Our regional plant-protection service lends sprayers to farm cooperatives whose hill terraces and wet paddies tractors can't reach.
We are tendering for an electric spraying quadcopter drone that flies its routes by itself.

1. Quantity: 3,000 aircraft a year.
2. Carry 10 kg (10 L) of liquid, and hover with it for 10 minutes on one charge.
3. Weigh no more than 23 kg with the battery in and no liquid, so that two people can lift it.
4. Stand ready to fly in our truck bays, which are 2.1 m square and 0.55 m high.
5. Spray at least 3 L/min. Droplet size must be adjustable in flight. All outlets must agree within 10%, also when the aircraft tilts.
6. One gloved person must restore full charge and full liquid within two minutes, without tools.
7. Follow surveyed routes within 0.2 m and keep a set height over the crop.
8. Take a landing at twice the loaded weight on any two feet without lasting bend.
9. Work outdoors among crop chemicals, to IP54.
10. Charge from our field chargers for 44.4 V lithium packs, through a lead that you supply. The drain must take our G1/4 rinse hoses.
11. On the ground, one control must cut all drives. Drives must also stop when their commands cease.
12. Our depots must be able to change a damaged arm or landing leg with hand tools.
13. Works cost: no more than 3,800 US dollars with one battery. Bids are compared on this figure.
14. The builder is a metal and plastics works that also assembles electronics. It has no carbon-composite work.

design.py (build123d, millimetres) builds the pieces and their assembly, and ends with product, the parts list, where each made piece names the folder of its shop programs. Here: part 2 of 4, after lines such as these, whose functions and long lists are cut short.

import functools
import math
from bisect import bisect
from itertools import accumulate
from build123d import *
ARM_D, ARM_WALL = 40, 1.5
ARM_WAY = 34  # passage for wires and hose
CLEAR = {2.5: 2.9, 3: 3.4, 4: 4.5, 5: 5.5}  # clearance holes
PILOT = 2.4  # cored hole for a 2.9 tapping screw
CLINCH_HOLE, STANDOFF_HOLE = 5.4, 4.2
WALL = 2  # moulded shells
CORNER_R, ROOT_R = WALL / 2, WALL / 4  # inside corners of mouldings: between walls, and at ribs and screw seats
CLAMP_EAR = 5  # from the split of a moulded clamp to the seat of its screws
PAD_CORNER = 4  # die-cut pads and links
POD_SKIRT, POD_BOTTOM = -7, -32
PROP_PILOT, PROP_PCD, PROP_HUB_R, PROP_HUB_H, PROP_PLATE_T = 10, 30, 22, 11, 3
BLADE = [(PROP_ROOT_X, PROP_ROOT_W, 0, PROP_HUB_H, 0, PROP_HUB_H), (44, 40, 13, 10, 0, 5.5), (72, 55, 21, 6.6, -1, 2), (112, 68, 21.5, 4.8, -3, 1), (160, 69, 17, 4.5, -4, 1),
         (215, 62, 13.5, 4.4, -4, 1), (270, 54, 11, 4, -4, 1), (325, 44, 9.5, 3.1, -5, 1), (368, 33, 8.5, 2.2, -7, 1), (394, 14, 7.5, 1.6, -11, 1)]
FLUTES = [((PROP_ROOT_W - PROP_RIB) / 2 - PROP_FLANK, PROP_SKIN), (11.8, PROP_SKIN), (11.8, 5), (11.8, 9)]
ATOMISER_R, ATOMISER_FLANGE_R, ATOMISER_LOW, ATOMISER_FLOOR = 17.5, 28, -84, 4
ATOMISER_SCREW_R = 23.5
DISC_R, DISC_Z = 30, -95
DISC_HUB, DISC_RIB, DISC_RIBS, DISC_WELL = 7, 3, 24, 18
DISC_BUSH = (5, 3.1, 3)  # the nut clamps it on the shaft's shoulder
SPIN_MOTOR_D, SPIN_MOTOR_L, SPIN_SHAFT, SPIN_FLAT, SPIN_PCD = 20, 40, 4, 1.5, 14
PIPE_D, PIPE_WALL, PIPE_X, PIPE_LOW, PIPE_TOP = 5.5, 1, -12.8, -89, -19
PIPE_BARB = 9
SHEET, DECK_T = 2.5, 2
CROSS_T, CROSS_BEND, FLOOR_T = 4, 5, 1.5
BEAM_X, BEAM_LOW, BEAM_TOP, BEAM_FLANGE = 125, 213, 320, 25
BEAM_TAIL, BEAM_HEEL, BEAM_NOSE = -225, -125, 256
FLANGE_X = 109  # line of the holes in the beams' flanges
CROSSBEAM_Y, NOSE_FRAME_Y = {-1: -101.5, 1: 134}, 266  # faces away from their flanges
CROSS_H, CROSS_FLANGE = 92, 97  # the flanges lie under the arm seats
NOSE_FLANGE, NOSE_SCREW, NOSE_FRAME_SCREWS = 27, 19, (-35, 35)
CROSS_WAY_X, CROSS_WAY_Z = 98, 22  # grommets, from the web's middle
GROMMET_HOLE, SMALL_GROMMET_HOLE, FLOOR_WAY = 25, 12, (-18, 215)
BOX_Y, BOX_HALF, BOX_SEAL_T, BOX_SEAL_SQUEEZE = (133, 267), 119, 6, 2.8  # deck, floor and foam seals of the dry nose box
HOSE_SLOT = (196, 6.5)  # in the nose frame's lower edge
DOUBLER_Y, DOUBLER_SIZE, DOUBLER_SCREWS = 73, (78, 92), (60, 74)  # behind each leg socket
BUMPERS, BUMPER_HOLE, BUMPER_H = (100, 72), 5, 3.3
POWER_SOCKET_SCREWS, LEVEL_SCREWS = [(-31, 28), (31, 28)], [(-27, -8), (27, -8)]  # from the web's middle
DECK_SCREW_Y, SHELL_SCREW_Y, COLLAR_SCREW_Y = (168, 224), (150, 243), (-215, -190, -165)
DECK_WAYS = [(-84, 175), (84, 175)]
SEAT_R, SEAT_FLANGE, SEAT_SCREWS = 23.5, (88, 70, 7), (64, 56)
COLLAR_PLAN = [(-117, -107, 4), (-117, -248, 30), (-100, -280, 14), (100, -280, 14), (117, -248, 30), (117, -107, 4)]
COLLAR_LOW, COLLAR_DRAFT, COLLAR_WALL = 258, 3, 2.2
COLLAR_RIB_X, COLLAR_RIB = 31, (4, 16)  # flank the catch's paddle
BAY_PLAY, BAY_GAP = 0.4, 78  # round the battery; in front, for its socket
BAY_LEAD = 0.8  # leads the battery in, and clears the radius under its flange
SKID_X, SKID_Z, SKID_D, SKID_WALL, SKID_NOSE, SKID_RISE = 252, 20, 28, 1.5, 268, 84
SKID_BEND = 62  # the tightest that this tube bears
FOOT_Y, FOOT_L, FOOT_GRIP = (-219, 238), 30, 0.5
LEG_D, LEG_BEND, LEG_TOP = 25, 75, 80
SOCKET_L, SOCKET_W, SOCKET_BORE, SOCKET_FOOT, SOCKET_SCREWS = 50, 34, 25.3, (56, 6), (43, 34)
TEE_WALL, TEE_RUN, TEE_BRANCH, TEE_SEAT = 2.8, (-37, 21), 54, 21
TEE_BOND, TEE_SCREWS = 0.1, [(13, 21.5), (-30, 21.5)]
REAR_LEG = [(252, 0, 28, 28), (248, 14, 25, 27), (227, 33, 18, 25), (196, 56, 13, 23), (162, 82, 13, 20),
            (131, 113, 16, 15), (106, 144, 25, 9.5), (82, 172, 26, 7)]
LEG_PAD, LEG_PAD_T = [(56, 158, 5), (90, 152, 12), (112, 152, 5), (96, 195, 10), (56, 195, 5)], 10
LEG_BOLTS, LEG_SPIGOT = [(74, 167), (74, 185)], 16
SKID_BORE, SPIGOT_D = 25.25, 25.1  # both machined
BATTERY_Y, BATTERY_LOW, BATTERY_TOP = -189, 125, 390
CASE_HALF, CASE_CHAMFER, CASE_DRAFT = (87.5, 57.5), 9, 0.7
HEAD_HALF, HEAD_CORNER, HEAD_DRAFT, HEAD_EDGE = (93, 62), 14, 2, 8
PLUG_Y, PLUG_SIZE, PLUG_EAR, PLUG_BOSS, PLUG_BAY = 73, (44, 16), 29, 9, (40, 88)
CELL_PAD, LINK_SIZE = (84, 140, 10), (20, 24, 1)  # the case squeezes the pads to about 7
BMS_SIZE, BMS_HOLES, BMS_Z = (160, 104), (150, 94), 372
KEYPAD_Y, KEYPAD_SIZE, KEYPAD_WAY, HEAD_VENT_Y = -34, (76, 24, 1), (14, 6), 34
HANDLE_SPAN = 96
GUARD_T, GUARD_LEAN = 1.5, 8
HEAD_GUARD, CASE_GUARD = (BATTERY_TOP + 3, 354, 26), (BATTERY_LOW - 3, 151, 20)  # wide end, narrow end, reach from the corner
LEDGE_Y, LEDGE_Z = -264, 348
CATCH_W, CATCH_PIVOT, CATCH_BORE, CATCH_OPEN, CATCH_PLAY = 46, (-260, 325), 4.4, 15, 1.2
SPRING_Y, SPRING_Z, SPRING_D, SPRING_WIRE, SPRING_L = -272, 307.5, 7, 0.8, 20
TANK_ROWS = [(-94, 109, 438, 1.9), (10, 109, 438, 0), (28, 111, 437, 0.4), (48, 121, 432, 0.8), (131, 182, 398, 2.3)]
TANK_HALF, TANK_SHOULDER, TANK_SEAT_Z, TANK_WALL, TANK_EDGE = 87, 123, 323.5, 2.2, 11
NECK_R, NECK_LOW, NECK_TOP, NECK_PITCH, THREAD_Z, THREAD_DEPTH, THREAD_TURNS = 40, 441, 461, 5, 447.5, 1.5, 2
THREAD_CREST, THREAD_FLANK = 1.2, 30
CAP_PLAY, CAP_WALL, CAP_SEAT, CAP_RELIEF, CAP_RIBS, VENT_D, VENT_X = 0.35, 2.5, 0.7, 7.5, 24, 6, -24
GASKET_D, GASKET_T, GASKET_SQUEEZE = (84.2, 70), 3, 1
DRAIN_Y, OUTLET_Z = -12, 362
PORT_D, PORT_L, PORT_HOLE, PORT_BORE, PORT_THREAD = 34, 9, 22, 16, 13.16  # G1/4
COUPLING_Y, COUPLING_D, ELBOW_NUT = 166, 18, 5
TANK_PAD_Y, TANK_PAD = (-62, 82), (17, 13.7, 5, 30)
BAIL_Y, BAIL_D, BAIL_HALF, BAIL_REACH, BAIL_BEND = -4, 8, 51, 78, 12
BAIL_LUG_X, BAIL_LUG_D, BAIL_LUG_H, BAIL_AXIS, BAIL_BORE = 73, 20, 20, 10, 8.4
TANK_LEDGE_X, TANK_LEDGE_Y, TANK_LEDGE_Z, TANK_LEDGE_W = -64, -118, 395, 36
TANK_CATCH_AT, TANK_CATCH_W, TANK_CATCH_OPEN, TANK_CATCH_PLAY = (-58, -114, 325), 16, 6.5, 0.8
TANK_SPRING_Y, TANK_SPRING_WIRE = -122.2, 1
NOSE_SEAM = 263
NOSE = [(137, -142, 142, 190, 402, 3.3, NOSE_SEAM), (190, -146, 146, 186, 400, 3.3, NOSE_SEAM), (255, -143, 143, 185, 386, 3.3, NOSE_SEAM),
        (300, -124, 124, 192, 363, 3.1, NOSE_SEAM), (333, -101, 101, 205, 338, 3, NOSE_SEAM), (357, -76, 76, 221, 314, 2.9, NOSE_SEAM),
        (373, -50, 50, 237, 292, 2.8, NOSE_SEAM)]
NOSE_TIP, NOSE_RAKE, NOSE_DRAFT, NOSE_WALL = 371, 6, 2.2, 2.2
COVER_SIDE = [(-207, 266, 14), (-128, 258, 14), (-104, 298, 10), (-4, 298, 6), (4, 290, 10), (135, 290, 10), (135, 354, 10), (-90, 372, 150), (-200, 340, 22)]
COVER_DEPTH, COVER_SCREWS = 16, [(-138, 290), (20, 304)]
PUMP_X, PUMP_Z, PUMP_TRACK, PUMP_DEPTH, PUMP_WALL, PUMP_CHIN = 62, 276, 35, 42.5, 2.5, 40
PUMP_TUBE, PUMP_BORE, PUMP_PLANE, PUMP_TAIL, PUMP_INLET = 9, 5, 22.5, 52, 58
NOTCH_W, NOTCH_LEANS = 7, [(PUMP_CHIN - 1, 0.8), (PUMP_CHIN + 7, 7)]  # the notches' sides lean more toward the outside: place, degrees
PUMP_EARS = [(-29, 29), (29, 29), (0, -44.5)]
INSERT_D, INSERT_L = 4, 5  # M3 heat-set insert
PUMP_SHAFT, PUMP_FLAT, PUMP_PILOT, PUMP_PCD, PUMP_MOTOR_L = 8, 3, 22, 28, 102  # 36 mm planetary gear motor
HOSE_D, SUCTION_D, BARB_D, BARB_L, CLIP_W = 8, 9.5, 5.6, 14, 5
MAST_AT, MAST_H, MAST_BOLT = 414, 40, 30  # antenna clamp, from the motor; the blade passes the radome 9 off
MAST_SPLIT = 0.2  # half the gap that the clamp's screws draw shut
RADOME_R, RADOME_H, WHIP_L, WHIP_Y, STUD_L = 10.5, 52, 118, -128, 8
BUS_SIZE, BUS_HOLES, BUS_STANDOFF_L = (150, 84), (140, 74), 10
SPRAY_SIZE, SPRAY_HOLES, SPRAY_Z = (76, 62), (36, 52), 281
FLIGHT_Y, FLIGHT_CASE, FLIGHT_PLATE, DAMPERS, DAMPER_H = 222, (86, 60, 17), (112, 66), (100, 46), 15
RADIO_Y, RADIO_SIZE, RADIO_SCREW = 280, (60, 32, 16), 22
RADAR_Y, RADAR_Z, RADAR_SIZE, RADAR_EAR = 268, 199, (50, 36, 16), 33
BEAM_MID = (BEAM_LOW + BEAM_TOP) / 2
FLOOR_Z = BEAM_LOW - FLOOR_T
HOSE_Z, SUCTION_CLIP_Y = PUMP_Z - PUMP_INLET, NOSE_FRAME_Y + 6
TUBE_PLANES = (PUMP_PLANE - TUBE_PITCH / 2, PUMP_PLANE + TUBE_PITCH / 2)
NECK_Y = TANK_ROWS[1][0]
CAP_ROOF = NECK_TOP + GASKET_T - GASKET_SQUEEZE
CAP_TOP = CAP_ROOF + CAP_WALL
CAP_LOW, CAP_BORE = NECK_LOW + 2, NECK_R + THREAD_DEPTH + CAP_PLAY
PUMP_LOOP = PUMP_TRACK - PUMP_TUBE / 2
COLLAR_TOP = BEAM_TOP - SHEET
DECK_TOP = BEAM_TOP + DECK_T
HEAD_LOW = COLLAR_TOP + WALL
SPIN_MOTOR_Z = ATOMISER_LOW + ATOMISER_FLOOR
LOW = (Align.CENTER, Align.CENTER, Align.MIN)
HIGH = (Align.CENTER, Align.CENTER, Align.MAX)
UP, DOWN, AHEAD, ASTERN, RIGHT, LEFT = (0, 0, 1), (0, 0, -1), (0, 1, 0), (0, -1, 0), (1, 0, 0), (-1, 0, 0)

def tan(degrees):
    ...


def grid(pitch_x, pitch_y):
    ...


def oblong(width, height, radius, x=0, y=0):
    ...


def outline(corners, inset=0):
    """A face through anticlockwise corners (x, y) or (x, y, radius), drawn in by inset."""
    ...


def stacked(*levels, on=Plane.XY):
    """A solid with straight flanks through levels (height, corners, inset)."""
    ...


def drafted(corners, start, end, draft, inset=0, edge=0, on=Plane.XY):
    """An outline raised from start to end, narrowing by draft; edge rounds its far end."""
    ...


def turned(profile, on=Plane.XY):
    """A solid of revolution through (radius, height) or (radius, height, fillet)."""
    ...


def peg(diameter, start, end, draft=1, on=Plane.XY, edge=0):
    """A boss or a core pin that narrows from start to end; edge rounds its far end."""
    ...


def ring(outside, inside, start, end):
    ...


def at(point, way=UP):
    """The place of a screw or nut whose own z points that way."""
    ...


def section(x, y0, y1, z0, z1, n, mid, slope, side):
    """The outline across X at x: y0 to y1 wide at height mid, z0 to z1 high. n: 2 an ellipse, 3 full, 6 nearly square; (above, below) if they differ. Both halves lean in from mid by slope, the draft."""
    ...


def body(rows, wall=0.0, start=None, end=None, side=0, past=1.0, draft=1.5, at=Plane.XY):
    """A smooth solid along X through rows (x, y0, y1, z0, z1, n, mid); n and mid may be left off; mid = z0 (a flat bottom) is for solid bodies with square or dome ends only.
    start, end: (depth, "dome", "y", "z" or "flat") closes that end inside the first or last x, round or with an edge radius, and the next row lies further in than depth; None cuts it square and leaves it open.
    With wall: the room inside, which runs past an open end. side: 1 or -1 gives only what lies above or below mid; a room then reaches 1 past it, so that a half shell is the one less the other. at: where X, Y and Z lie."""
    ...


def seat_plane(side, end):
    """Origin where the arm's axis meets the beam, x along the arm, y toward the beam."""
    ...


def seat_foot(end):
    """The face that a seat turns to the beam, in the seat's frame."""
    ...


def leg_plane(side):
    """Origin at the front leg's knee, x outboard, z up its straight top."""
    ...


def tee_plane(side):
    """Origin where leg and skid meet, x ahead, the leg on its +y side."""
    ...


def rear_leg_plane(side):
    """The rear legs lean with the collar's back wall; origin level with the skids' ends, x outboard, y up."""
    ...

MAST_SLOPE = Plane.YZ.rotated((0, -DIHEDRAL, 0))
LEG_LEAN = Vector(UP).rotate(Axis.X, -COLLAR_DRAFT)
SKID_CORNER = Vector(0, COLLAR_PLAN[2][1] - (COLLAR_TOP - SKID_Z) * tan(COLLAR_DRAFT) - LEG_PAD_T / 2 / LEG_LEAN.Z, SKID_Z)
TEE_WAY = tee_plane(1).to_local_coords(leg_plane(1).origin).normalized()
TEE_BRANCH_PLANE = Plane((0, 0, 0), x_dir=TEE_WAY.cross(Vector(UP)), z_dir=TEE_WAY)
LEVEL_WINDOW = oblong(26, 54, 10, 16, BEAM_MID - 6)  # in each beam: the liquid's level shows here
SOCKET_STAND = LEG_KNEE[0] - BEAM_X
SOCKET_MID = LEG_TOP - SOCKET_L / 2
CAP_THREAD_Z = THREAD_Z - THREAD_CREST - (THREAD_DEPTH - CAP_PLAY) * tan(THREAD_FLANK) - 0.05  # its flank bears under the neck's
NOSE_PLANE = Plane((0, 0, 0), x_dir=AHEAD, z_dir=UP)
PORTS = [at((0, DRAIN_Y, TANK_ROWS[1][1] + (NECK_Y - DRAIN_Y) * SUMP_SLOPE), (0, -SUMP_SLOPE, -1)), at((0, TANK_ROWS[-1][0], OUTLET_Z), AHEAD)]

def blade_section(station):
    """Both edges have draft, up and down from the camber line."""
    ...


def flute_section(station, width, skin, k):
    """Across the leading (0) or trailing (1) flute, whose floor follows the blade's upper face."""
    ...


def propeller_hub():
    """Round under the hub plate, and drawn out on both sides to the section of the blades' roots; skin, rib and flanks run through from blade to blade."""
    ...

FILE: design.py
@functools.cache
def make_propeller_ccw():
    """Turns anticlockwise seen from above."""
    with BuildPart() as blade:
        add(Solid.make_loft([blade_section(station) for station in BLADE]))
        for k in range(2):
            add(Solid.make_loft([flute_section(station, *flute, k) for station, flute in zip(BLADE, FLUTES)]), mode=Mode.SUBTRACT)
    with BuildPart() as propeller:
        add(propeller_hub())
        with PolarLocations(0, 2):
            add(blade.part)
        Hole(PROP_PILOT / 2)
        with PolarLocations(PROP_PCD / 2, 4, 45):
            add(peg(CLEAR[4] + 0.2, PROP_HUB_H, 0, 0.5), mode=Mode.SUBTRACT)
    return propeller.part


def make_propeller_cw():
    with BuildPart() as propeller:
        add(make_propeller_ccw())
        mirror(about=Plane.XZ, mode=Mode.REPLACE)
    return propeller.part


def make_propeller_plate():
    with BuildPart() as plate:
        with BuildSketch():
            Circle(PROP_HUB_R)
            Circle(PROP_PILOT / 2, mode=Mode.SUBTRACT)
            with PolarLocations(PROP_PCD / 2, 4, 45):
                Circle(CLEAR[4] / 2, mode=Mode.SUBTRACT)
        extrude(amount=PROP_PLATE_T)
    return plate.part


# Atomisers


def atomiser_room():
    return turned([(0, SPIN_MOTOR_Z), (ATOMISER_R - 1.5, SPIN_MOTOR_Z, 0.3), (ATOMISER_R - 1, POD_BOTTOM + WALL), (0, POD_BOTTOM + WALL)])


def make_atomiser_housing():
    with BuildPart() as housing:
        add(turned([(0, ATOMISER_LOW), (ATOMISER_R, ATOMISER_LOW, 1), (ATOMISER_R + 0.8, POD_BOTTOM - 3, 4), (ATOMISER_FLANGE_R - 0.2, POD_BOTTOM - 3, 1),
                    (ATOMISER_FLANGE_R, POD_BOTTOM), (ATOMISER_R + 0.7, POD_BOTTOM), (ATOMISER_R + 0.5, POD_BOTTOM + WALL), (0, POD_BOTTOM + WALL)]))
        with PolarLocations(ATOMISER_SCREW_R, 3):
            add(drafted([(-6.5, -1), (0, -1), (0, 1), (-6.5, 1)], POD_BOTTOM - 1, POD_BOTTOM - 9, 1))
            add(peg(6.8, POD_BOTTOM - 1, POD_BOTTOM - 11, 2))
            add(peg(PILOT, POD_BOTTOM, POD_BOTTOM - 9, 0.5), mode=Mode.SUBTRACT)
        add(atomiser_room(), mode=Mode.SUBTRACT)
        with Locations((PIPE_X - 1.2, 0)), GridLocations(0, PIPE_D + 2, 1, 2):  # ribs steady the feed pipe
            add(drafted(oblong(5, 1.8, 0.7), SPIN_MOTOR_Z - 1, SPIN_MOTOR_Z + 36, 0.6))
        with Locations((0, 0, SPIN_MOTOR_Z)):
            Hole(4, 2)  # seat of the 4 x 8 x 2 lip seal
            Hole(SPIN_SHAFT / 2 + 0.5, ATOMISER_FLOOR)
            with PolarLocations(SPIN_PCD / 2, 2, 90):
                Hole(CLEAR[2.5] / 2, ATOMISER_FLOOR)
            with Locations((PIPE_X, 0)):
                Hole(PIPE_D / 2 + 0.05, ATOMISER_FLOOR)
            with Locations((-PIPE_X, 0)):
                Hole(1.25, ATOMISER_FLOOR)  # drain
    return housing.part


def barb_profile():
    """Groove and cone for a hose of 5 bore"""
    root, length = PIPE_D / 2 - 0.4, PIPE_TOP - PIPE_LOW
    return [(root, length - PIPE_BARB), (root, length - 3), (PIPE_D / 2, length - 3), (root, length)]


def make_feed_pipe():
    barb, bore = barb_profile(), PIPE_D / 2 - PIPE_WALL
    with BuildPart() as pipe:
        with BuildSketch(Plane.XZ):
            Polygon((bore, 0), (PIPE_D / 2, 0), (PIPE_D / 2, barb[0][1]), *barb, (bore, barb[-1][1]), align=None)
        revolve(axis=Axis.Z)
    return pipe.part


def flatted(diameter, flat):
    """A round with one flat, which lies that far from the axis on +x."""
    with BuildSketch() as sketch:
        Circle(diameter / 2)
        with Locations((flat + diameter / 2, 0)):
            Rectangle(diameter, diameter, mode=Mode.SUBTRACT)
    return sketch.sketch


def make_atomiser_disc():
    """Ribs lead out from the well; a notch through their tips splits the film"""
    with BuildPart() as disc:
        add(peg(2 * DISC_R, WALL, 0, 20))
        with BuildSketch(Plane.XY.offset(WALL)):
            with PolarLocations(0, DISC_RIBS):
                Polygon((DISC_WELL, -0.5), (DISC_R - 0.5, -0.8), (DISC_R - 0.5, 0.8), (DISC_WELL, 0.5), align=None)
        extrude(amount=DISC_RIB)
        add(ring(2 * DISC_R - 4, 2 * DISC_R - 7, WALL + 1.5, WALL + DISC_RIB), mode=Mode.SUBTRACT)
        add(turned([(0, WALL), (5.5, WALL), (4.2, WALL + 1.5), (4, DISC_HUB), (0, DISC_HUB)]))
        extrude(flatted(SPIN_SHAFT + 0.05, SPIN_FLAT + 0.03), DISC_HUB, mode=Mode.SUBTRACT)
        Cylinder(DISC_BUSH[0] / 2, DISC_BUSH[2], align=LOW, mode=Mode.SUBTRACT)
    return disc.part


def make_disc_cover():
    """Roofs the channels; its inner lip centres it between the ribs."""
    with BuildPart() as cover:
        with BuildSketch(Plane.XZ):
            Polygon((DISC_WELL - 1.5, -1), (DISC_WELL - 0.2, -1), (DISC_WELL - 0.1, 0), (DISC_R, 0), (DISC_R - 0.5, 1.4), (DISC_WELL - 1.6, 2.4), align=None)
        revolve(axis=Axis.Z)
    return cover.part


# Antenna posts


def mast_room():
    return turned([(0, 0), (10.4, 0), (9, MAST_H - 2.5, 1), (0, MAST_H - 2.5)])


def make_antenna_clamp():
    """Half a collar with a hollow post; two of them grip a rear arm."""
    with BuildPart() as clamp:
        add(peg(ARM_D + 6, -20, 20, 0, MAST_SLOPE))
        add(drafted(oblong(29, 80, 1), MAST_SPLIT, MAST_H, 1), mode=Mode.INTERSECT)
        add(drafted(oblong(18, 2 * MAST_BOLT + 13, 6), MAST_SPLIT, CLAMP_EAR, 2))
        add(turned([(0, 10), (12.5, 10), (11.4, MAST_H, 1), (0, MAST_H)]))
        add([peg(ARM_D, -20, 20, 0, MAST_SLOPE), mast_room()], mode=Mode.SUBTRACT)
        Hole(3.25)
        with Locations((0, MAST_BOLT), (0, -MAST_BOLT)):
            Hole(CLEAR[4] / 2)
    return clamp.part


def radome_room():
    return turned([(0, -6), (11.8, -6), (11.5, 0), (RADOME_R - 1.2, 0), (RADOME_R - 2, RADOME_H - 1.6, 1.5), (0, RADOME_H - 1.6)])


def make_radome():
    with BuildPart() as radome:
        add(turned([(0, -6), (13.8, -6), (13.4, 1.6, 1), (RADOME_R + 0.5, 2.6, 1), (RADOME_R - 0.3, RADOME_H, 3), (0, RADOME_H)]))
        add(radome_room(), mode=Mode.SUBTRACT)
    return radome.part


# Centre frame


def beam_outline():
    """The web seen from the right, as (y, z)."""
    return [(BEAM_HEEL, BEAM_LOW), (BEAM_NOSE, BEAM_LOW), (BEAM_NOSE, BEAM_TOP), (BEAM_TAIL, BEAM_TOP), (BEAM_TAIL, COLLAR_LOW + 6, 8), (BEAM_HEEL, BEAM_LOW + 16, 6)]


def seat_cuts(end):
    """Bolt holes and wire way of an arm seat, as (y, z)."""
    seat = seat_plane(1, end)
    with BuildSketch() as cuts:
        with Locations(*[tuple(seat.from_local_coords(seat_foot(end).from_local_coords(p)))[1:] for p in grid(*SEAT_SCREWS)]):
            Circle(CLEAR[5] / 2)
        with Locations(tuple(seat.origin)[1:]):
            SlotOverall(ARM_WAY + 24, ARM_WAY + 2)
    return cuts.sketch


def socket_cuts(screw_hole):
    """Bolt holes of a leg socket and of the doubler behind it, as (y, z)."""
    with BuildSketch() as cuts:
        with Locations(*[tuple(leg_plane(1).from_local_coords((0, y, SOCKET_MID + z)))[1:] for y, z in grid(*SOCKET_SCREWS)]):
            Circle(CLEAR[5] / 2)
        with Locations((DOUBLER_Y, BEAM_MID)), GridLocations(*DOUBLER_SCREWS, 2, 2):
            Circle(screw_hole / 2)
    return cuts.sketch


def beam_web_cuts():
    """Holes and windows of the web, as (y, z)."""
    with BuildSketch() as cuts:
        add([seat_cuts(1), seat_cuts(-1), socket_cuts(CLEAR[4])])
        with Locations(*[(NOSE_FRAME_Y - NOSE_SCREW, BEAM_MID + z) for z in NOSE_FRAME_SCREWS]):
            Circle(CLEAR[4] / 2)
        with Locations(*COVER_SCREWS):
            Circle(CLINCH_HOLE / 2)
        add(outline(LEVEL_WINDOW))
    return cuts.sketch


def beam_flange_holes(side):
    """(y, diameter) in the top flange and in the bottom one."""
    top = [(y, CLINCH_HOLE) for y in DECK_SCREW_Y + SHELL_SCREW_Y] + [(y, CLEAR[4]) for y in COLLAR_SCREW_Y]
    return top + [(WHIP_Y, 6.5)] * (side > 0), [(y, CLINCH_HOLE) for y in DECK_SCREW_Y + SHELL_SCREW_Y]


def side_beam(side):
    inner, tip = BEAM_X - SHEET, BEAM_X - BEAM_FLANGE
    with BuildPart() as beam:
        with BuildSketch(Plane.XZ.offset(-BEAM_NOSE)):
            add(outline([(tip, BEAM_LOW), (BEAM_X, BEAM_LOW, 2 * SHEET), (BEAM_X, BEAM_TOP, 2 * SHEET), (tip, BEAM_TOP),
                         (tip, BEAM_TOP - SHEET), (inner, BEAM_TOP - SHEET, SHEET), (inner, BEAM_LOW + SHEET, SHEET), (tip, BEAM_LOW + SHEET)]))
        extrude(amount=BEAM_NOSE - BEAM_TAIL)
        extrude(Plane.YZ * outline(beam_outline()), BEAM_X + 1, mode=Mode.INTERSECT)
        extrude(Plane.YZ * beam_web_cuts(), BEAM_X + 1, mode=Mode.SUBTRACT)
        for z, holes in zip((BEAM_TOP, BEAM_LOW), beam_flange_holes(side)):
            for y, diameter in holes:
                with Locations((FLANGE_X, y, z)):
                    Hole(diameter / 2, SHEET)
        if side < 0:
            mirror(about=Plane.YZ, mode=Mode.REPLACE)
    return beam.part


def make_right_beam():
    return side_beam(1)


def make_left_beam():
    return side_beam(-1)


def bulkhead(cuts, flange_cuts, thickness, bend, flange):
    """A web on z = 0 with a flange turned up at each end; flange_cuts are (y, z)"""
    half = BEAM_X - SHEET
    with BuildPart() as plate:
        with BuildSketch(Plane.XZ):
            add(outline([(-half, 0, bend + thickness), (half, 0, bend + thickness), (half, flange), (half - thickness, flange), (half - thickness, thickness, bend),
                         (thickness - half, thickness, bend), (thickness - half, flange), (-half, flange)]))
        extrude(amount=CROSS_H / 2, both=True)
        extrude(cuts, thickness, mode=Mode.SUBTRACT)
        extrude(Plane.YZ * flange_cuts, BEAM_X, both=True, mode=Mode.SUBTRACT)
    return plate.part


def crossbeam_ways(end):
    return [(x, z) for x, z in grid(2 * CROSS_WAY_X, 2 * CROSS_WAY_Z) if end > 0 or z < 0]


def crossbeam_cuts(end):
    """The rear web carries power socket and level sensor; the front one carries the bus board and shuts the nose box."""
    with BuildSketch() as cuts:
        with GridLocations(*BUMPERS, 2, 2):
            Circle(BUMPER_HOLE / 2)
        if end > 0:
            with GridLocations(*BUS_HOLES, 2, 2):
                Circle(STANDOFF_HOLE / 2)
        else:
            with Locations(*POWER_SOCKET_SCREWS, *LEVEL_SCREWS):
                Circle(CLEAR[4] / 2)
            with Locations((0, LEVEL_SCREWS[0][1])), GridLocations(54, 0, 3, 1):
                RectangleRounded(40, 40, 10)
    return cuts.sketch


def crossbeam_flange_cuts(end):
    """The arm seat's holes, as height from the web's middle and distance ahead of the web."""
    with BuildSketch() as cuts:
        for face in seat_cuts(end).faces():
            with Locations((face.center().Y - BEAM_MID, face.center().X - CROSSBEAM_Y[end])):
                add(face.moved(Pos(-face.center())), rotation=90)
    return cuts.sketch


def crossbeam(end):
    with BuildPart() as plate:
        add(bulkhead(crossbeam_cuts(end), crossbeam_flange_cuts(end), CROSS_T, CROSS_BEND, CROSS_FLANGE))
        with Locations(*crossbeam_ways(end)):
            Hole(GROMMET_HOLE / 2)
    return plate.part


def make_rear_crossbeam():
    return crossbeam(-1)


def make_front_crossbeam():
    return crossbeam(1)


def make_leg_doubler():
    """Spreads a front leg's moment over the beam's whole web"""
    with BuildPart() as doubler:
        with BuildSketch():
            add(outline(oblong(*DOUBLER_SIZE, 8, DOUBLER_Y, BEAM_MID)))
            add(socket_cuts(CLINCH_HOLE), mode=Mode.SUBTRACT)
        extrude(amount=CROSS_T)
    return doubler.part


def hose_slot():
    width, height = HOSE_SLOT
    return oblong(width, 2 * height, 3, 0, -CROSS_H / 2)


def nose_frame_cuts():
    with BuildSketch() as cuts:
        with Locations((PUMP_X, PUMP_Z - BEAM_MID), (-PUMP_X, PUMP_Z - BEAM_MID)):
            Circle(PUMP_PILOT / 2 + 0.15)
            with PolarLocations(0, 2, 45, 180):
                SlotCenterToCenter(PUMP_PCD, CLEAR[3])
        with Locations((0, SPRAY_Z - BEAM_MID)), GridLocations(*SPRAY_HOLES, 2, 2):
            Circle(STANDOFF_HOLE / 2)
        add(outline(hose_slot()))
    return cuts.sketch


def nose_flange_cuts():
    with BuildSketch() as cuts:
        with Locations(*[(y, NOSE_SCREW) for y in NOSE_FRAME_SCREWS]):
            Circle(CLINCH_HOLE / 2)
    return cuts.sketch


def make_nose_frame():
    """Parts the pump heads and their hose joints, ahead of it, from the boards behind it."""
    return bulkhead(nose_frame_cuts(), nose_flange_cuts(), SHEET, SHEET, NOSE_FLANGE)


def box_seal_plan():
    """From a bulkhead's edge, on y = 0, to deck or floor; its ends step under the beams' flanges."""
    half, tip, high = BEAM_X - SHEET - 0.5, BEAM_X - BEAM_FLANGE, BEAM_TOP - BEAM_MID - CROSS_H / 2 + BOX_SEAL_SQUEEZE / 2
    side = [(half, -BOX_SEAL_SQUEEZE / 2, 1), (half, high - SHEET, 1), (tip, high - SHEET, 1), (tip, high, 1)]
    return side + [(-x, y, r) for x, y, r in side[::-1]]


def make_box_seal():
    with BuildPart() as seal:
        with BuildSketch():
            add(outline(box_seal_plan()))
        extrude(amount=BOX_SEAL_T)
    return seal.part


def hose_ways():
    """Where the suction hose and the four spray hoses pass under the nose frame, as (x, diameter)."""
    inner = PUMP_X + PUMP_LOOP
    return [(-inner, HOSE_D), (21 - inner, HOSE_D), (0, SUCTION_D), (inner - 21, HOSE_D), (inner, HOSE_D)]


def hose_seal_plan():
    """Stands on the floor, which is y = 0, with an arch over each hose."""
    half, low = BOX_HALF - 2, -BOX_SEAL_SQUEEZE / 2
    arches = [corner for x, d in hose_ways() for top in [HOSE_Z - BEAM_LOW + d / 2]
              for corner in ((x - d / 2, low, 1), (x - d / 2, top, 3.5), (x + d / 2, top, 3.5), (x + d / 2, low, 1))]
    return [(-half, low, 1), *arches, (half, low, 1), (half, 22, 3), (-half, 22, 3)]


def make_hose_seal():
    with BuildPart() as seal:
        with BuildSketch():
            add(outline(hose_seal_plan()))
        extrude(amount=BOX_SEAL_T)
    return seal.part


def make_box_floor():
    """With the deck it closes the nose box, which takes the frame's twist"""
    back, front = BOX_Y
    with BuildPart() as floor:
        with BuildSketch():
            add(outline(oblong(2 * BOX_HALF, front - back, 6, 0, (front + back) / 2)))
            with Locations(*[(x, y) for x in (-FLANGE_X, FLANGE_X) for y in DECK_SCREW_Y + SHELL_SCREW_Y], (0, COUPLING_Y)):  # screws, and a drain
                Circle(CLEAR[4] / 2 + 0.25, mode=Mode.SUBTRACT)
            with Locations(FLOOR_WAY):
                Circle(SMALL_GROMMET_HOLE / 2, mode=Mode.SUBTRACT)
        extrude(amount=FLOOR_T)
    return floor.part


def make_deck():
    """Closes the nose box and carries the avionics"""
    half, (back, front), tip = BOX_HALF, BOX_Y, RADIO_Y + 20
    with BuildPart() as deck:
        with BuildSketch():
            add(outline([(-half, back, 4), (half, back, 4), (half, front, 6), (66, front, 10), (45, tip, 8), (-45, tip, 8), (-66, front, 10), (-half, front, 6)]))
            screws = [(x, y) for x in (-FLANGE_X, FLANGE_X) for y in DECK_SCREW_Y + SHELL_SCREW_Y]
            with Locations(*screws, *[(x, FLIGHT_Y + y) for x, y in grid(*DAMPERS)], (RADIO_SCREW, RADIO_Y), (-RADIO_SCREW, RADIO_Y)):
                Circle(CLEAR[4] / 2 + 0.25, mode=Mode.SUBTRACT)
            with Locations(*DECK_WAYS, (0, COUPLING_Y)):
                Circle(GROMMET_HOLE / 2, mode=Mode.SUBTRACT)
        extrude(amount=DECK_T)
    return deck.part


def collar_room(wall=COLLAR_WALL):
    return drafted(COLLAR_PLAN, COLLAR_LOW - 1, COLLAR_TOP - wall, COLLAR_DRAFT, wall - (COLLAR_TOP - COLLAR_LOW + 1) * tan(COLLAR_DRAFT), 1)


@functools.cache
def collar_casting():
    """An open channel that guides the battery on all four sides, with pads for the rear legs and ears for both catches."""
    y, z = CATCH_PIVOT
    latch_x, latch_y, _ = TANK_CATCH_AT
    bay = oblong(2 * (CASE_HALF[0] + BAY_PLAY), 2 * (CASE_HALF[1] + BAY_PLAY), 3, 0, BATTERY_Y)
    gap = oblong(BAY_GAP, 60, 3, 0, BATTERY_Y + PLUG_Y)
    with BuildPart() as room:
        add(collar_room())
        add(drafted(bay, COLLAR_TOP, COLLAR_LOW - 2, 1, -3.6), mode=Mode.SUBTRACT)
        add(drafted(gap, COLLAR_TOP, COLLAR_LOW - 2, 1, -4.4), mode=Mode.SUBTRACT)
        add(drafted(oblong(SPRING_D + 7, 20, 6.9, latch_x, TANK_SPRING_Y - 3), COLLAR_TOP, SPRING_Z - 2, 3), mode=Mode.SUBTRACT)
        for side in (1, -1):
            add(drafted(oblong(18, 16, 2, side * LEG_BOLTS[0][0], COLLAR_PLAN[2][1] - 2.5), COLLAR_TOP, COLLAR_LOW + 5, 1.3), mode=Mode.SUBTRACT)
            for x in (38, 57):
                add(drafted(oblong(3.6, 42, 1.5, side * x, y - 6.5), COLLAR_TOP, COLLAR_LOW + 18, 1.3), mode=Mode.SUBTRACT)  # ribs
            with Locations(*[(side * FLANGE_X, screw) for screw in COLLAR_SCREW_Y]):
                add(peg(9, COLLAR_TOP, COLLAR_TOP - 7, 4), mode=Mode.SUBTRACT)
        with Locations((0, SPRING_Y)):
            add(drafted(oblong(SPRING_D + 7, 24, 6.9, 0, -5), COLLAR_TOP, SPRING_Z - 2, 3), mode=Mode.SUBTRACT)
    with BuildPart() as collar:
        add(drafted(COLLAR_PLAN, COLLAR_LOW, COLLAR_TOP, COLLAR_DRAFT, -(COLLAR_TOP - COLLAR_LOW) * tan(COLLAR_DRAFT), 2.5))
        for side in (1, -1):
            add(drafted(oblong(*COLLAR_RIB, 1.8, side * COLLAR_RIB_X, COLLAR_PLAN[2][1] - 2), COLLAR_LOW, COLLAR_TOP - 3, 1))
        add(room.part, mode=Mode.SUBTRACT)
        add([drafted(bay, COLLAR_TOP + 1, COLLAR_LOW - 1, CASE_DRAFT), drafted(gap, COLLAR_TOP + 1, COLLAR_LOW - 1, CASE_DRAFT, -0.8)], mode=Mode.SUBTRACT)
        add(drafted(bay, COLLAR_TOP, COLLAR_TOP - 2 * BAY_LEAD, 45, -BAY_LEAD), mode=Mode.SUBTRACT)
        add(drafted(oblong(TANK_CATCH_W + 6, 5, 1, latch_x, latch_y + 4.3), COLLAR_TOP - 2, COLLAR_TOP + 0.5, 3))  # stop for the tank catch's toe
        for side in (1, -1):
            add(drafted(oblong(6.5, 13, 2.5, side * (CATCH_W / 2 + 3.5), y), COLLAR_TOP - 1, z + 5.5, 1.5, edge=1.5))
            add(drafted(oblong(6.5, 12, 2.5, latch_x + side * (TANK_CATCH_W / 2 + 3.5), latch_y), COLLAR_TOP - 1.5, z + 5.5, 1.5, edge=1.5))
        with Locations((0, SPRING_Y), (latch_x, TANK_SPRING_Y)):
            add(peg(SPRING_D + 2, COLLAR_TOP, SPRING_Z, 3), mode=Mode.SUBTRACT)
    return collar.part

def make_tail_collar():
    with BuildPart() as collar:
        add(collar_casting())
        with Locations(*[(x, y, COLLAR_TOP) for x in (-FLANGE_X, FLANGE_X) for y in COLLAR_SCREW_Y]):
            Hole(2, 8)
        for side in (1, -1):
            with Locations(rear_leg_plane(side)), Locations(*LEG_BOLTS):
                Hole(2.5, 16)
        with Locations(at((0, *CATCH_PIVOT), RIGHT)):
            Hole(2, CATCH_W)
        with Locations(at(TANK_CATCH_AT, RIGHT)):
            Hole(2, TANK_CATCH_W)
        with Locations((FLANGE_X, WHIP_Y, COLLAR_TOP)):
            Hole(3.5, 4)
    return collar.part


def catch_profile():
    """About the pivot: toe, hook with its lead-in, bridge over the spring, and the thumb paddle."""
    hook, toe = LEDGE_Z - CATCH_PIVOT[1] + CATCH_PLAY, COLLAR_TOP - CATCH_PIVOT[1]
    return [(-5, -5, 3), (2, -5, 1), (3.5, toe, 0.5), (6.5, toe, 0.5), (5, 5, 3), (-4.5, 7, 2), (-4.5, hook, 0.4), (0, hook, 0.4), (0, hook + 1.5, 0.5), (-6, hook + 11, 1),
            (-8.5, hook + 11, 1), (-8.5, 5, 2), (-39.2, 5, 9), (-39.2, -45, 1.5), (-35.2, -45, 1.5), (-35.2, 0, 5), (-5, 0, 1)]


def make_battery_catch():
    with BuildPart() as catch:
        with BuildSketch(Plane.YZ):
            add(outline(catch_profile()))
            Circle(CATCH_BORE / 2, mode=Mode.SUBTRACT)
        extrude(amount=CATCH_W / 2, both=True)
        with Locations((0, SPRING_Y - CATCH_PIVOT[0], SPRING_Z + SPRING_L - CATCH_PIVOT[1])):
            Cylinder(SPRING_D / 2 + 0.5, 4, align=HIGH, mode=Mode.SUBTRACT)
    return catch.part


def tank_catch_casting():
    """About the pivot: toe, stem, a hook plumb above the pivot with its lead-in, finger tab, and the heel with the spring's spigot"""
    _, y, z = TANK_CATCH_AT
    hook, toe, seat, face = TANK_LEDGE_Z - z + TANK_CATCH_PLAY, COLLAR_TOP + 0.5 - z, SPRING_Z + SPRING_L - z, TANK_LEDGE_Y - y - 0.5
    profile = [(-4, -5, 2), (2, -5, 1), (3.5, toe, 0.5), (6.3, toe, 0.5), (5, 5, 3), (face, 22, 8), (face, hook, 0.5), (3, hook, 0.5), (3, hook + 2, 0.5), (face, hook + 15, 3),
               (face - 3, hook + 36, 1), (face - 6, hook + 36, 1), (face - 4, hook + 12, 8), (face - 4, 9, 2), (-12, 7, 1), (-12, seat, 0.5), (-4, seat, 0.5)]
    with BuildPart() as catch:
        for half in (1, -1):
            add(drafted(profile, 0, half * TANK_CATCH_W / 2, 1.2, on=Plane.YZ))
            with Locations((0, 0, 0), (0, -2, 7.5)):
                add(peg(3.2, 0, half * TANK_CATCH_W / 2, -2, Plane.YZ), mode=Mode.SUBTRACT)  # cored, for even walls
        with Locations((0, TANK_SPRING_Y - y)):
            add(peg(SPRING_D - 2 * TANK_SPRING_WIRE - 0.4, seat + 1, seat - 3, 5))
    return catch.part


def make_tank_catch():
    with BuildPart() as catch:
        add(tank_catch_casting())
        with Locations(Plane.YZ):
            Hole(CATCH_BORE / 2)
    return catch.part


def coil_spring(wire):
    with BuildPart() as spring:
        Cylinder(SPRING_D / 2, SPRING_L, align=LOW)
        Hole(SPRING_D / 2 - wire)
    return spring.part


def make_catch_spring():
    return coil_spring(SPRING_WIRE)


def make_tank_catch_spring():
    return coil_spring(TANK_SPRING_WIRE)


# Landing gear


def bent_tube(points, diameter, wall, radius):
    with BuildPart() as tube:
        with BuildLine() as path:
            FilletPolyline(*points, radius=radius)
        with BuildSketch(Plane(points[0], z_dir=Vector(points[1]) - Vector(points[0]))):
            Circle(diameter / 2)
            Circle(diameter / 2 - wall, mode=Mode.SUBTRACT)
        sweep(path=path.wire())
    return tube.part


def skid_points():
    return [Vector(0, SKID_NOSE, SKID_Z), SKID_CORNER, SKID_CORNER + LEG_LEAN * SKID_RISE]


def make_skid():
    with BuildPart() as skid:
        add(bent_tube(skid_points(), SKID_D, SKID_WALL, SKID_BEND))
        with Locations(at(skid_points()[-1], LEG_LEAN)):
            Hole(SKID_BORE / 2, LEG_SPIGOT + 1)
        with Locations(at(skid_points()[-1] - LEG_LEAN * (LEG_SPIGOT / 2), RIGHT)):
            Hole(2)
    return skid.part


def front_leg_points():
    foot = leg_plane(1).to_local_coords(tee_plane(1).origin)
    return [Vector(0, 0, LEG_TOP), Vector(0, 0, 0), foot - foot.normalized() * TEE_SEAT]


def make_front_leg():
    with BuildPart() as leg:
        add(bent_tube(front_leg_points(), LEG_D, SKID_WALL, LEG_BEND))
        with Locations(at((0, 0, SOCKET_MID), AHEAD)):
            Hole(CLEAR[4] / 2)
    return leg.part


def socket_profile():
    width, thick = SOCKET_FOOT
    back, face, half = -SOCKET_STAND, thick - SOCKET_STAND, SOCKET_W / 2
    return [(back, -width / 2, 1), (face, -width / 2, 1), (face, -half, 1.5), (half, -half, 13), (half, half, 13), (face, half, 1.5), (face, width / 2, 1), (back, width / 2, 1)]


def make_leg_socket():
    with BuildPart() as socket:
        with BuildSketch():
            add(outline(socket_profile()))
            Circle(SOCKET_BORE / 2, mode=Mode.SUBTRACT)
        extrude(amount=SOCKET_L / 2, both=True)
        with Locations(Plane.XZ):
            Hole(CLEAR[4] / 2)
        with Locations(Plane.YZ), GridLocations(*SOCKET_SCREWS, 2, 2):
            Hole(2.5)
    return socket.part


def tee_tubes(wall, past=0):
    """The sleeves round skid and leg, running so far past their ends."""
    return [peg(SKID_D + 2 * wall, TEE_RUN[0] - past, TEE_RUN[1] + past, 0, Plane.YZ), peg(LEG_D + 2 * wall, 0, TEE_BRANCH + past, 0, TEE_BRANCH_PLANE)]


@functools.cache
def make_right_tee_half():
    """Screwed to its mirror image, and bonded round a front leg and its skid."""
    (front, y), (rear, _) = TEE_SCREWS
    ends = [(TEE_RUN[0], -SKID_D), (TEE_RUN[1], -SKID_D), (TEE_RUN[1], y + 8), *[tuple(TEE_BRANCH_PLANE.from_local_coords((x, 0, TEE_BRANCH)))[:2] for x in (20, -20)], (TEE_RUN[0], y + 8)]
    with BuildPart() as half:
        add(tee_tubes(TEE_WALL, 1))
        add(drafted(ends, 0, SKID_D, 1.5), mode=Mode.INTERSECT)
        add(drafted([(rear - 5, 0), (front + 5, 0), (front + 5, y + 2.5, 5), tuple(TEE_WAY * TEE_BRANCH)[:2], (rear - 5, y + 2.5, 5)], 0, CLAMP_EAR, 2))
        add(tee_tubes(TEE_BOND, 5), mode=Mode.SUBTRACT)
        with Locations(*TEE_SCREWS):
            Hole(CLEAR[4] / 2)
    return half.part


def make_left_tee_half():
    with BuildPart() as half:
        add(make_right_tee_half())
        mirror(about=Plane.XY, mode=Mode.REPLACE)
    return half.part


def make_foot_pad():
    with BuildPart() as pad:
        with BuildSketch(Plane.XZ):
            add(outline([(SKID_D / 2 - FOOT_GRIP, -FOOT_L / 2), (SKID_Z - 3, -FOOT_L / 2, 1), (SKID_Z, -FOOT_L / 4, 8), (SKID_Z, FOOT_L / 4, 8),
                         (SKID_Z - 3, FOOT_L / 2, 1), (SKID_D / 2 - FOOT_GRIP, FOOT_L / 2)]))
        revolve(axis=Axis.Z)
    return pad.part


@functools.cache
def rear_leg_forging(stock=1.1):
    """A blade that sweeps from the skid up to the collar; alike on both faces, so that it serves either side. Stock stands on its spigot."""
    spine = [Vector(x, y) for x, y, _, _ in REAR_LEG]
    ways = [Vector(AHEAD), *(b - a for a, b in zip(spine, spine[2:])), spine[-1] - spine[-2]]
    sections = [Plane(point, x_dir=way, z_dir=UP) * section(0, -width / 2, width / 2, -depth / 2, depth / 2, 2.2, 0, tan(5), 0)
                for point, way, (_, _, width, depth) in zip(spine, ways, REAR_LEG)]
    spigot = SPIGOT_D / 2 + stock
    with BuildPart() as leg:
        add(Solid.make_loft(sections))
        with BuildSketch(Plane.YZ.offset(SKID_X)):
            Polygon((0, 0), (1, SKID_D), (-1, SKID_D), (-1, -SKID_D), (1, -SKID_D), align=None)  # draft on the shoulder
        extrude(amount=SKID_D, both=True, mode=Mode.SUBTRACT)
        add(stacked((-LEG_PAD_T / 2, LEG_PAD, 0.8), (0, LEG_PAD, 0), (LEG_PAD_T / 2, LEG_PAD, 0.8)))
        with Locations((SKID_X, 0)):
            add(turned([(0, -3), (spigot - 3, -3), (spigot, -0.6), (spigot, LEG_SPIGOT - 3 - stock), (SPIGOT_D / 2 - 1.5, LEG_SPIGOT - 1.5), (0, LEG_SPIGOT)], Plane.XZ))
    return leg.part


def make_rear_leg():
    with BuildPart() as leg:
        add(rear_leg_forging())
        add(turned([(SPIGOT_D / 2, 0), (SKID_D, 0), (SKID_D, LEG_SPIGOT), (SPIGOT_D / 2, LEG_SPIGOT)], Plane.XZ.shift_origin((SKID_X, 0, 0))), mode=Mode.SUBTRACT)
        with Locations(*LEG_BOLTS):
            Hole(CLEAR[5] / 2)
        with Locations(at((SKID_X, -LEG_SPIGOT / 2, 0), RIGHT)):
            Hole(2, SKID_D)
    return leg.part


# Covers


@functools.cache
def nose_body(side, wall=0):
    """A facet at the tip leans back from the seam, for draft."""
    tip = Plane((0, NOSE_TIP - wall, NOSE_SEAM), z_dir=(0, 1, side * tan(NOSE_RAKE)))
    return body(NOSE, wall, side=side, draft=NOSE_DRAFT, at=NOSE_PLANE).split(tip, keep=Keep.BOTTOM)


def nose_screws(side):
    """The hood is screwed to the deck from above, the belly to the floor from below."""
    return [(x, y, DECK_TOP if side > 0 else FLOOR_Z) for x in (-FLANGE_X, FLANGE_X) for y in SHELL_SCREW_Y]


def nose_wells(side, wall=0):
    floor, mouth, radius = WALL - wall, 90, 4.5 + wall
    well = turned([(0, side * floor), (radius, side * floor, ROOT_R), (radius + (mouth - floor) * tan(1), side * mouth), (0, side * mouth)])
    return [Pos(spot) * well for spot in nose_screws(side)]


@functools.cache
def nose_room(side):
    """The inside of a shell, less its wells and, in the belly, the radar's bosses."""
    with BuildPart() as room:
        add(nose_body(side, NOSE_WALL))
        fillet(room.faces().sort_by(Axis.Y)[-1].edges().sort_by(SortBy.LENGTH)[-1], 4 * CORNER_R)
        add(nose_wells(side, WALL), mode=Mode.SUBTRACT)
        fillet(room.edges(Select.NEW), CORNER_R)
        if side < 0:
            with Locations((-RADAR_EAR, RADAR_Y), (RADAR_EAR, RADAR_Y)):
                add(peg(6, RADAR_Z, RADAR_Z - 20, -1).cut(peg(PILOT, RADAR_Z, RADAR_Z - 10, 0.5)), mode=Mode.SUBTRACT)
            fillet(room.edges(Select.NEW), ROOT_R)
    return room.part


def nose_windows(side):
    """Arches over the arm seats, and the way for the tank's coupling or the radar's window."""
    seat = seat_plane(1, 1).origin.Y + 17
    arches = [drafted(oblong(50, 82, 8, x, seat), NOSE_SEAM - 3 * side, NOSE_SEAM + 36 * side, 5, edge=4) for x in (-BEAM_X - 23, BEAM_X + 23)]
    if side > 0:
        return arches + [drafted(oblong(44, 90, 14, 0, COUPLING_Y - 28), 420, OUTLET_Z, 3)]
    return arches + [drafted(oblong(RADAR_SIZE[0] + 3, RADAR_SIZE[1] + 3, 6, 0, RADAR_Y), RADAR_Z - 20, RADAR_Z - 3, 3)]


def nose_shell(side):
    with BuildPart() as shell:
        add(nose_body(side))
        add(nose_room(side), mode=Mode.SUBTRACT)
        add(nose_wells(side) + nose_windows(side), mode=Mode.SUBTRACT)
        with Locations(*nose_screws(side)):
            Hole(CLEAR[5] / 2, 4)
    return shell.part


def make_hood():
    return nose_shell(1)


def make_belly():
    return nose_shell(-1)


def cover_body(wall=0):
    return drafted(COVER_SIDE, 0, COVER_DEPTH - wall, 14, wall, 5 - wall)


def cover_wells(wall=0):
    return [Pos(y, z) * peg(9 + 2 * wall, WALL - wall, COVER_DEPTH + 1, -2) for y, z in COVER_SCREWS]


@functools.cache
def make_right_cover():
    """Lies on the beam with its rim, which is z = 0."""
    with BuildPart() as cover:
        add(cover_body())
        add(cover_body(WALL).cut(*cover_wells(WALL)), mode=Mode.SUBTRACT)
        add(cover_wells(), mode=Mode.SUBTRACT)
        with Locations(*COVER_SCREWS):
            Hole(CLEAR[5] / 2)
    return cover.part


def make_left_cover():
    with BuildPart() as cover:
        add(make_right_cover())
        mirror(about=Plane.YZ, mode=Mode.REPLACE)
    return cover.part


# Battery


def case_plan():
    (x, y), c = CASE_HALF, CASE_CHAMFER
    return [(c - x, -y, 7), (x - c, -y, 7), (x, c - y, 7), (x, y - c, 7), (x - c, y, 7), (c - x, y, 7), (-x, y - c, 7), (-x, c - y, 7)]


def head_plan():
    (x, y), (bay, reach) = HEAD_HALF, PLUG_BAY
    return [(-x, -y, HEAD_CORNER), (x, -y, HEAD_CORNER), (x, y, HEAD_CORNER), (bay, y, 4), (bay, reach, 12), (-bay, reach, 12), (-bay, y, 4), (-x, y, HEAD_CORNER)]


def case_body(wall=0):
    lean = (HEAD_LOW - BATTERY_LOW - 4) * tan(CASE_DRAFT)
    return stacked((HEAD_LOW, case_plan(), wall), (BATTERY_LOW + 4 + 0.4 * wall, case_plan(), wall + lean), (BATTERY_LOW + wall, case_plan(), 0.4 * wall + lean + 3.5))


def head_body(wall=0):
    return drafted(head_plan(), HEAD_LOW, BATTERY_TOP - wall, HEAD_DRAFT, wall, HEAD_EDGE - wall)


def make_battery_case():
    with BuildPart() as room:
        add(case_body(WALL))
        fillet(room.edges().filter_by(Plane.XY) - room.edges().group_by(Axis.Z)[-1], 2 * CORNER_R)
    with BuildPart() as case:
        add(case_body())
        add(drafted(head_plan(), HEAD_LOW, COLLAR_TOP, 2))
        fillet(case.faces().filter_by(Plane.XY).sort_by(Axis.Z)[1].inner_wires()[0].edges(), CORNER_R)
        add(drafted(head_plan(), HEAD_LOW, HEAD_LOW + 2, 5, WALL + 0.15))  # a tongue locates the head for welding
        add(drafted(head_plan(), HEAD_LOW + 2, HEAD_LOW, 3, WALL + 1.5, ROOT_R), mode=Mode.SUBTRACT)
        add(room.part, mode=Mode.SUBTRACT)
        with BuildSketch(Plane.XY.offset(COLLAR_TOP)), Locations((0, PLUG_Y)):
            RectangleRounded(PLUG_SIZE[0] + 0.4, PLUG_SIZE[1] + 0.4, 3.2)
        extrude(amount=WALL, mode=Mode.SUBTRACT)
        with Locations((-PLUG_EAR, PLUG_Y), (PLUG_EAR, PLUG_Y)):
            add(peg(6.4, HEAD_LOW, HEAD_LOW + PLUG_BOSS))
            add(peg(PILOT, HEAD_LOW + PLUG_BOSS, HEAD_LOW, 0.5), mode=Mode.SUBTRACT)
    return case.part


def make_battery_head():
    back = Plane.XZ.offset(HEAD_HALF[1])
    reach = BATTERY_Y - HEAD_HALF[1] - LEDGE_Y
    with BuildPart() as room:
        add(head_body(WALL))
        with GridLocations(HANDLE_SPAN, 0, 2, 1), GridLocations(11, 0, 2, 1):  # ribs carry the handle's pull to the walls
            add(drafted(oblong(1.5, 2 * HEAD_HALF[1] + 2, 0.5), BATTERY_TOP - 1, BMS_Z + 4, 0.7), mode=Mode.SUBTRACT)
        fillet(room.edges(Select.NEW), ROOT_R)
    with BuildPart() as head:
        add(head_body())
        for x in (-CATCH_W / 2 - 2.5, CATCH_W / 2 + 2.5):
            add(stacked((-3, oblong(2.6, 48, 0.8, x, LEDGE_Z + 10), 0), (5, oblong(2.1, 30, 0.8, x, LEDGE_Z + 4), 0), on=back))  # ribs guard the hook
            fillet(head.edges(Select.NEW), CORNER_R)
        add(stacked((-3, oblong(CATCH_W + 6, 4.4, 1, 0, LEDGE_Z - 1.6), 0), (reach, oblong(CATCH_W + 5, 2.4, 1, 0, LEDGE_Z - 1.2), 0), on=back))  # ledge for the catch
        fillet(head.edges(Select.NEW).sort_by(SortBy.LENGTH)[-2:], ROOT_R)
        add(room.part, mode=Mode.SUBTRACT)
        with GridLocations(*BMS_HOLES, 2, 2):
            add(peg(6.6, BATTERY_TOP - 1, BMS_Z))
            fillet(head.edges(Select.NEW), ROOT_R)
            add(peg(PILOT, BMS_Z, BATTERY_TOP - WALL - 4, 0.5), mode=Mode.SUBTRACT)
        with Locations((0, 0, BATTERY_TOP)), GridLocations(HANDLE_SPAN, 0, 2, 1):
            Hole(CLEAR[4] / 2, 3)
        with BuildSketch(Plane.XY.offset(BATTERY_TOP)):  # for the keypad's tail and the pressure vent
            add(outline(oblong(*KEYPAD_WAY, 2, -20, KEYPAD_Y)))
            with Locations((0, HEAD_VENT_Y)):
                Circle(VENT_D / 2)
        extrude(amount=-WALL, mode=Mode.SUBTRACT)
    return head.part


def guard_outline(start, end, reach):
    return drafted(oblong(2 * reach, 2 * reach, 3), start, end, GUARD_LEAN)


def corner_guard(shape, half, span):
    """A rubber skin over one corner of the pack; the corner's upright edge is its origin."""
    with BuildPart() as guard:
        with Locations((-half[0], -half[1])):
            add(shape(-GUARD_T))
            add(shape(0), mode=Mode.SUBTRACT)
        add(guard_outline(*span), mode=Mode.INTERSECT)
    return guard.part


def make_head_guard():
    return corner_guard(head_body, HEAD_HALF, HEAD_GUARD)


def make_case_guard():
    return corner_guard(case_body, CASE_HALF, CASE_GUARD)


def make_cell_link():
    with BuildPart() as link:
        with BuildSketch():
            RectangleRounded(*LINK_SIZE[:2], PAD_CORNER)
        extrude(amount=LINK_SIZE[2])
    return link.part


def make_cell_pad():
    with BuildPart() as pad:
        with BuildSketch():
            RectangleRounded(*CELL_PAD[:2], PAD_CORNER)
        extrude(amount=CELL_PAD[2])
    return pad.part


# Tank


def neck_thread(crest, way, z, turns=THREAD_TURNS):
    """A right-hand thread that starts at height z; way is 1 on the neck and -1 in the cap"""
    root, tip = crest - way * 1.5 * THREAD_DEPTH, THREAD_CREST / 2
    foot = tip + 1.5 * THREAD_DEPTH * tan(THREAD_FLANK)
    with BuildPart() as thread:
        with BuildLine() as path:
            Helix(NECK_PITCH, turns * NECK_PITCH, NECK_R, center=(0, 0, z))
        with BuildSketch(Plane.XZ):
            Polygon(*[(root, z - foot), (crest, z - tip), (crest, z + tip), (root, z + foot)][::way], align=None)
        sweep(path=path.wire(), is_frenet=True)
    return thread.part.rotate(Axis.Z, -90)


def tank_ledge(wall):
    """A hollow nose on the tank's back, which the catch hooks over"""
    root, lip = TANK_ROWS[0][0] + 8, 22
    with BuildPart() as ledge:
        with BuildSketch(Plane.XZ.offset(-root)), Locations((TANK_LEDGE_X, TANK_LEDGE_Z + 0.7 - wall)):
            Rectangle(TANK_LEDGE_W + 4 - 2 * wall, 2.4 * (lip - wall), align=(Align.CENTER, Align.MAX))
        with BuildSketch(Plane.XZ.offset(-TANK_LEDGE_Y - wall)), Locations((TANK_LEDGE_X, TANK_LEDGE_Z - wall)):
            Rectangle(TANK_LEDGE_W - 2 * wall, lip - 1.5 * wall, align=(Align.CENTER, Align.MAX))
        loft(ruled=True)
        fillet(ledge.edges() - ledge.edges().group_by(Axis.Y)[-1], 4.2 - wall)
    return ledge.part


@functools.cache
def tank_body(wall=0):
    def cross_section(bottom, top):
        right = [(TANK_HALF, bottom, 24), (TANK_HALF, TANK_SEAT_Z, 6), (TANK_SHOULDER, TANK_SEAT_Z, 15), (TANK_SHOULDER, top, 42)]
        return right + [(-x, z, r) for x, z, r in right[::-1]]

    def behind_wall(end, beside):
        return [a + (b - a) * wall / abs(beside[0] - end[0]) for a, b in zip(end, beside)]

    rows = [behind_wall(*TANK_ROWS[:2]), *TANK_ROWS[1:-1], behind_wall(TANK_ROWS[-1], TANK_ROWS[-2])]
    levels = [(-y, cross_section(bottom, top), inset + wall) for y, bottom, top, inset in rows]
    neck, root, top = NECK_R - wall, NECK_LOW - 0.4 * wall, NECK_TOP + wall
    with BuildPart() as tank:
        add(stacked(*levels, on=Plane.XZ))
        rims = tank.edges().group_by(Axis.Y)
        fillet(rims[0] + rims[-1], TANK_EDGE - wall)
        add(tank_ledge(wall))
        fillet(tank.edges(Select.NEW), 1 + wall)
        with Locations((0, NECK_Y)):
            add(turned([(0, root - 28), (neck + 28, root - 28), (neck, root), (neck, top), (0, top)], Plane.XY.rotated((0, 0, 90))))
            add(neck_thread(neck + THREAD_DEPTH - wall / 2, 1, THREAD_Z))  # the blown wall follows it a little way
    return tank.part


def make_tank():
    with BuildPart() as tank:
        add(tank_body())
        add(tank_body(TANK_WALL), mode=Mode.SUBTRACT)
        with Locations(*PORTS):
            Hole(PORT_HOLE / 2, 5)
    return tank.part


def cap_moulding():
    """Ribbed outside and plain inside, with stock for the thread"""
    outside, seat = CAP_BORE + CAP_WALL, GASKET_D[1] / 2
    roof = [(0, CAP_ROOF + CAP_SEAT), (seat - CAP_SEAT, CAP_ROOF + CAP_SEAT), (seat, CAP_ROOF), (NECK_R, CAP_ROOF)]
    with BuildPart() as cap:
        add(turned([*roof, (NECK_R + 0.2, CAP_LOW), (outside, CAP_LOW), (outside - 0.3, CAP_TOP, 2), (0, CAP_TOP)]))
        with PolarLocations(outside - 0.3, CAP_RIBS):
            add(peg(2.4, CAP_LOW, CAP_ROOF))
        with Locations((VENT_X, 0)):
            Hole(VENT_D / 2)
    return cap.part


def make_tank_cap():
    """Screws down on a foam gasket, which lies in the thread's relief"""
    with BuildPart() as thread:
        add(neck_thread(NECK_R + CAP_PLAY, -1, CAP_THREAD_Z - NECK_PITCH, THREAD_TURNS + 1.5))
        split(bisect_by=Plane.XY.offset(CAP_LOW))
        split(bisect_by=Plane.XY.offset(CAP_ROOF - CAP_RELIEF), keep=Keep.BOTTOM)
    with BuildPart() as cap:
        add(cap_moulding())
        add(peg(2 * CAP_BORE, CAP_LOW, CAP_ROOF, 0), mode=Mode.SUBTRACT)
        add(thread.part)
    return cap.part


def bail_points():
    side = [(BAIL_LUG_X + BAIL_LUG_D / 2 + 1, 0), (BAIL_HALF, 0), (BAIL_HALF, -BAIL_REACH)]
    return [Vector(x, y) for x, y in side + [(-x, y) for x, y in side[::-1]]]


def make_tank_bail():
    """The tank is carried by it; it folds down behind the cap"""
    points = bail_points()
    with BuildPart() as bail:
        with BuildLine() as path:
            FilletPolyline(*points, radius=BAIL_BEND)
        with BuildSketch(Plane(points[0], z_dir=LEFT)):
            Circle(BAIL_D / 2)
        sweep(path=path.wire())
    return bail.part


def make_bail_lug():
    with BuildPart() as lug:
        Cylinder(BAIL_LUG_D / 2, BAIL_LUG_H, align=LOW)
        chamfer(lug.edges().sort_by(Axis.Z)[-1], 1.5)
        with Locations(at((0, 0, BAIL_AXIS), RIGHT)):
            Hole(BAIL_BORE / 2)
    return lug.part


def make_cap_gasket():
    """Closed-cell foam, squeezed by a third on the neck's rim"""
    with BuildPart() as gasket:
        with BuildSketch():
            Circle(GASKET_D[0] / 2)
            Circle(GASKET_D[1] / 2, mode=Mode.SUBTRACT)
        extrude(amount=GASKET_T)
    return gasket.part


def make_tank_port():
    """Spin-welded to the tank's wall; takes a G1/4 insert, and the fitting seals on its face."""
    with BuildPart() as port:
        with BuildSketch(Plane.XZ):
            Polygon((PORT_BORE / 2, -2), (PORT_HOLE / 2 - 0.1, -2), (PORT_HOLE / 2 - 0.1, 0), (PORT_D / 2, 0), (PORT_D / 2, PORT_L - 3), (PORT_D / 2 - 3, PORT_L), (PORT_BORE / 2, PORT_L), align=None)
        revolve(axis=Axis.Z)
    return port.part


def make_tank_pad():
    """Wraps the edge of a beam's flange, which is its origin: its hollow nose guides the tank, and on the top flange its back carries it"""
    back, nose, thick, length = TANK_PAD
    low = -SHEET - 3
    with BuildPart() as pad:
        with BuildSketch():
            add(outline([(-nose, low, 3), (8, low, 1), (8, -SHEET, 0.5), (0, -SHEET), (0, 0), (back, 0, 0.5), (back, thick, 1), (-nose, thick, 7)]))
            with Locations((0.5 - nose / 2, -0.3)):
                Circle(2.5, mode=Mode.SUBTRACT)
        extrude(amount=length / 2, both=True)
    return pad.part


# Peristaltic pumps and flight computer


def pump_plan():
    return [(-PUMP_TRACK, -PUMP_CHIN, 2), (PUMP_TRACK, -PUMP_CHIN, 2), (PUMP_TRACK, PUMP_TRACK, PUMP_TRACK - 0.05), (-PUMP_TRACK, PUMP_TRACK, PUMP_TRACK - 0.05)]


def pump_notch(lean):
    half, low = NOTCH_W / 2, TUBE_PLANES[0] - PUMP_TUBE / 2
    mouth = half + (PUMP_DEPTH - low) * tan(lean)
    return [(-half, low, half - 0.2), (half, low, half - 0.2), (mouth, PUMP_DEPTH), (-mouth, PUMP_DEPTH)]


def pump_room():
    """The track and the two notches, which grip the tubes' ends at the inside and flare outward."""
    with BuildPart() as room:
        add(drafted(pump_plan(), PUMP_DEPTH, PUMP_WALL, 0.5, -0.1, PUMP_WALL / 2))
        with GridLocations(2 * PUMP_LOOP, 0, 2, 1):
            add(stacked(*[(place, pump_notch(lean), 0) for place, lean in NOTCH_LEANS], on=Plane.XZ))
    return room.part


def make_pump_case():
    with BuildPart() as case:
        add(drafted(pump_plan(), PUMP_DEPTH, 0, 0.5, -PUMP_WALL - 0.1, 1.5 * PUMP_WALL))
        with Locations(*PUMP_EARS):
            add(peg(8.4, PUMP_DEPTH, PUMP_DEPTH - 8))
            add(peg(INSERT_D, PUMP_DEPTH, PUMP_DEPTH - INSERT_L - 1, 0), mode=Mode.SUBTRACT)
        add(pump_room(), mode=Mode.SUBTRACT)
        Hole(PUMP_SHAFT / 2 + 1)
        with PolarLocations(PUMP_PCD / 2, 4, 45):
            Hole(3.2 / 2)  # close holes centre the track on the shaft
    return case.part


def make_pump_cover():
    with BuildPart() as cover:
        with BuildSketch():
            add(outline(pump_plan(), -PUMP_WALL - 0.1))
            with Locations(*PUMP_EARS):
                Circle(4.5)
                Circle(CLEAR[3] / 2, mode=Mode.SUBTRACT)
        extrude(amount=WALL)
        add(drafted(pump_plan(), 0, -2, 5, 0.1))  # locating rim
        add(drafted(pump_plan(), -2, 0, 3, 1.5), mode=Mode.SUBTRACT)
        with GridLocations(2 * PUMP_LOOP, 0, 2, 1):
            add(drafted(oblong(8, 2.6, 0.8, 0, -PUMP_CHIN - 0.8), 0, TUBE_PLANES[1] + PUMP_TUBE / 2 - 0.5 - PUMP_DEPTH, 1.5))  # tongues keep the tubes in their notches
    return cover.part
